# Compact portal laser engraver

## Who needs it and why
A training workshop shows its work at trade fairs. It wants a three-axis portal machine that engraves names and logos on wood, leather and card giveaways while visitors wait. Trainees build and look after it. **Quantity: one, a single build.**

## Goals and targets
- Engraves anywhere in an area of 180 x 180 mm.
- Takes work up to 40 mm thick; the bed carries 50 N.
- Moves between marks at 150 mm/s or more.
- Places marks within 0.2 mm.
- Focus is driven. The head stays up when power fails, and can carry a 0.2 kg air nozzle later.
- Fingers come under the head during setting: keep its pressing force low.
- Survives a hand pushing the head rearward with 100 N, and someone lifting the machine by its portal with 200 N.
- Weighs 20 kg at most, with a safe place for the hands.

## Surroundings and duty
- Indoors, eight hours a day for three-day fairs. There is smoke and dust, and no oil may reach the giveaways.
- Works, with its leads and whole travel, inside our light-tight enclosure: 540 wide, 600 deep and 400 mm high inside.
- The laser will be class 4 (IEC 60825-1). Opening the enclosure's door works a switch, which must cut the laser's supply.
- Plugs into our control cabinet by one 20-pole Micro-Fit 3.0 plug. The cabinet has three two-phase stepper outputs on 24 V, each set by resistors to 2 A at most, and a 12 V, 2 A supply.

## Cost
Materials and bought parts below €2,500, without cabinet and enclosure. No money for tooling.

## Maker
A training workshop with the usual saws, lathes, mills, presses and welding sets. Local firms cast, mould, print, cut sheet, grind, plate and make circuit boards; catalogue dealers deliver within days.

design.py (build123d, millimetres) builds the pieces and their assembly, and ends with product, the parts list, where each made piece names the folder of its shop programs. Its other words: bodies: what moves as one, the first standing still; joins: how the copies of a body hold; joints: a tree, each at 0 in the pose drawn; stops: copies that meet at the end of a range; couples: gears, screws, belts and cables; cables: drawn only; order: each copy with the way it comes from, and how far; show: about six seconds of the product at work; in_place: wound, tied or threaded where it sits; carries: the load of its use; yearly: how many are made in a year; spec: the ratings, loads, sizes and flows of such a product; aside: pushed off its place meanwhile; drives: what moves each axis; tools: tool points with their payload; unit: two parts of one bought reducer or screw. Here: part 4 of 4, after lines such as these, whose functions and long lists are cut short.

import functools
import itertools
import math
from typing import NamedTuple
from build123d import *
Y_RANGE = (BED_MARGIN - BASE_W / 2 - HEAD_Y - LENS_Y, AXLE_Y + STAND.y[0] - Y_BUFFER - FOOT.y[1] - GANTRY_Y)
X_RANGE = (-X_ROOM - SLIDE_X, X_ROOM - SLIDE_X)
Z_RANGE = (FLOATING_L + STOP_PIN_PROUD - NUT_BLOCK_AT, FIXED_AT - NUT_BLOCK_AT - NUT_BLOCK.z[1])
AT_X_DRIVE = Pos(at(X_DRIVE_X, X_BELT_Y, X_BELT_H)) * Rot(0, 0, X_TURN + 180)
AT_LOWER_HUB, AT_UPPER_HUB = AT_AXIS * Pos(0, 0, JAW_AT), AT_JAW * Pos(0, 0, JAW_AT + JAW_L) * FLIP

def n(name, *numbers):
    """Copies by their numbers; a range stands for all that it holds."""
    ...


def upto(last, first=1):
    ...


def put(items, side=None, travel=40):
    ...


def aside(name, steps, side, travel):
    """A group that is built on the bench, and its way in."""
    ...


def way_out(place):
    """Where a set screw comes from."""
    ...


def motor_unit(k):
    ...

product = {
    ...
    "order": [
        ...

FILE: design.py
        put(n("X rail") + n("X carriage"), "-Y"), put(n("Rail screw", 11, 13, 14), "-Y"), {**put(n("Rail screw", 12), "-Y"), "aside": {"X carriage-1": [50, 0, 0]}},
        *aside("left back", [put(n("Left rear")), put(n("X switch"), "+Y"), put(n("X switch screw"), "+X")], "+Y", 40), put(n("Left wall screw", 3, 4), "+Y"), put(n("Cable angle"), "+Y"), put(n("Cable angle screw", 1, 2), "+Y"),
        *aside("idler", [put(n("Idler")), *(put(n("Idler bearing outer", k) + n("Idler bearing inner", k), "-Z") for k in (2, 1)), put(n("Idler post"), "-Z"), put(n("Idler screw"), "+Z"),
                         put(n("Tensioner"), "-Z"), put(n("Post screw"), "-Z")], "+Z", 60),
        put(n("Tension screw", 1, 2), "-X"), put(n("Lock washer"), "+X", 30), put(n("Lock screw"), "+Z", 60),
        put(n("X shaft"), "+Z", 80), put(n("X pulley"), "+Z", 80), put(n("X coupling"), "+Z"),
        *aside("X motor", [put(n("Right lid")), put(motor_unit(2), "+Z"), put(n("Motor screw", upto(4)), "-Z")], "+Z", 40), put(n("X set screw", upto(3)), way_out(AT_X_DRIVE)),
        put(n("Left lid"), "+Z"), put(n("Lid screw", upto(8)), "+Z"),
        {"group": "Z motor", "steps": [put(n("Motor shelf")), put(motor_unit(3), "+Z"), put(n("Motor screw", upto(8, 5)), "-Z")]},
        {"group": "Z slide", "steps": [put(n("Nut block")), put(n("Stop pin"), "-Z")]},
        *aside("Z unit", [put(n("Upright")), put(n("Z rail") + n("Z carriage"), "-Y"), put(n("Z rail screw", 1, 3, 4), "-Y"), {**put(n("Z rail screw", 2), "-Y"), "aside": {"Z carriage-1": [0, 0, 30]}},
                          put(["@Z slide"], "-Y"), put(n("Guide screw", upto(4)), "-Y", 50), put(n("Lead screw") + n("Lead nut"), "-Z", 170),
                          put(n("Fixed support") + n("Fixed support rings"), "+Z", 80), put(n("Support screw", 1, 2), "-Y"), put(n("Lock nut"), "+Z", 55), put(n("Nut screw", 1, 2), "-Z", 60),
                          put(n("Floating support") + n("Floating support ring"), "-Z"), put(n("Support screw", 3, 4), "-Y"), put(n("Drip tray"), "-Z"), put(n("Drip tray screw", 1, 2), "-Z"),
                          *(put(n(part), "+Z", 50) for part in ("Lower jaw hub", "Spider", "Upper jaw hub")), put(["@Z motor"], "+Z"), put(n("Shelf screw", 1, 2), "+Y"),
                          put(n("Jaw set screw", 1), way_out(AT_LOWER_HUB)), put(n("Jaw set screw", 2), way_out(AT_UPPER_HUB)), put(n("Z switch"), "+Y"), put(n("Z switch screw"), "-X")], "-Y", 40),
        put(n("Carriage screw", upto(4)), "+Y"), put(n("Belt bracket"), "+Y", 60), put(n("Bracket screw", 1, 2), "+Y", 70), put(n("Belt arm"), "+Z"), put(n("Arm screw", 1, 2), "+Z"),
        {"put": n("X belt"), "in_place": "threaded"}, put(n("Belt clamp"), "-Y", 5), put(n("Clamp screw", upto(4)), "+Y"),
        *aside("tray", [put(n("Cable tray")), put(n("Tray nut", 1, 2), "-Z")], "+Y", 90), put(n("Tray screw", upto(3)) + n("Loop post"), "+Y"),
        *aside("laser core", [put(n("Heat sink")), put(n("Laser diode"), "-Z"), put(n("Barrel set screw"), "-Y"), put(n("Fan frame") + n("Fan rotor"), "+Z"), put(n("Fan screw", upto(4)), "+Z"),
                              put(n("Head back"), "+Y"), put(n("Sink screw", upto(4)), "+Y")], "-Y", 40),
        put(n("Head screw", upto(4)), "-Y", 50), put(n("Spacer", upto(4)), "-Y", 50), put(n("Driver board"), "-Y", 50), put(n("Driver screw", upto(4)), "-Y", 50),
        *aside("housing", [put(n("Head housing")), put(n("Grommet"), "+Y")], "-Y", 60), put(n("Housing screw", 1, 2), "-X"), put(n("Motor plug", upto(3)), "+Y", 15),
        put(n("Bundle clip", 2) + n("Loop clip", 1, 2), "+Z"), put(n("Clip screw", 2, 3, 4), "+Z"), put(n("Loop clip", 3) + n("Lead clip", 1, 2), "+Y"), put(n("Clip screw", 5, 6, 7), "+Y"),
        put(n("Lead clip", 3), "-X"), put(n("Clip screw", 8), "-X"),
        *aside("wiring bay", [put(n("Bay cover")), put(n("Standoff", upto(4)), "-Z"), put(n("Link board"), "+Z"), put(n("Link board screw", upto(4)), "+Z")], "-Z", 30),
        put(n("Cover screw", upto(6)) + n("Keeper screw", upto(3)) + n("Rubber foot", upto(4)), "-Z", 20), put(n("Rubber foot screw", upto(4)), "-Z", 30),
    ],
    "show": [
        {"move": {"Y": Y_RANGE[1], "X": X_RANGE[0], "Z": Z_RANGE[1]}, "seconds": 1},  # home
        {"move": {"Y": -20, "X": -33, "Z": -8}, "seconds": 1},  # over the work, and down to focus
        {"light": True, "seconds": 0.2},
        *({"move": {"X": x, "Y": y, "fan": 720 * k}, "seconds": 0.8, "steady": True} for k, (x, y) in enumerate(((127, -20), (127, -150), (-33, -150), (-33, -20), (47, -85)), 1)),
        {"light": False, "seconds": 0.2},
        {"move": {"Y": 0, "X": 0, "Z": 0}, "seconds": 0.8},
    ],
    "carries": [{"on": n("Bed section", 2), "newtons": 50}],
    "spec": {"size": [408.5, 400, 350], "grams": 16000,
             "volts": 24, "watts": 35, "loads": [{"on": "Head housing-1", "newtons": 100, "way": [0, 1, 0]}, {"on": "Beam-1", "newtons": 200, "way": [0, 0, 1]}]},  # a hand on the head; one that lifts it by its beam, and not by its base
}
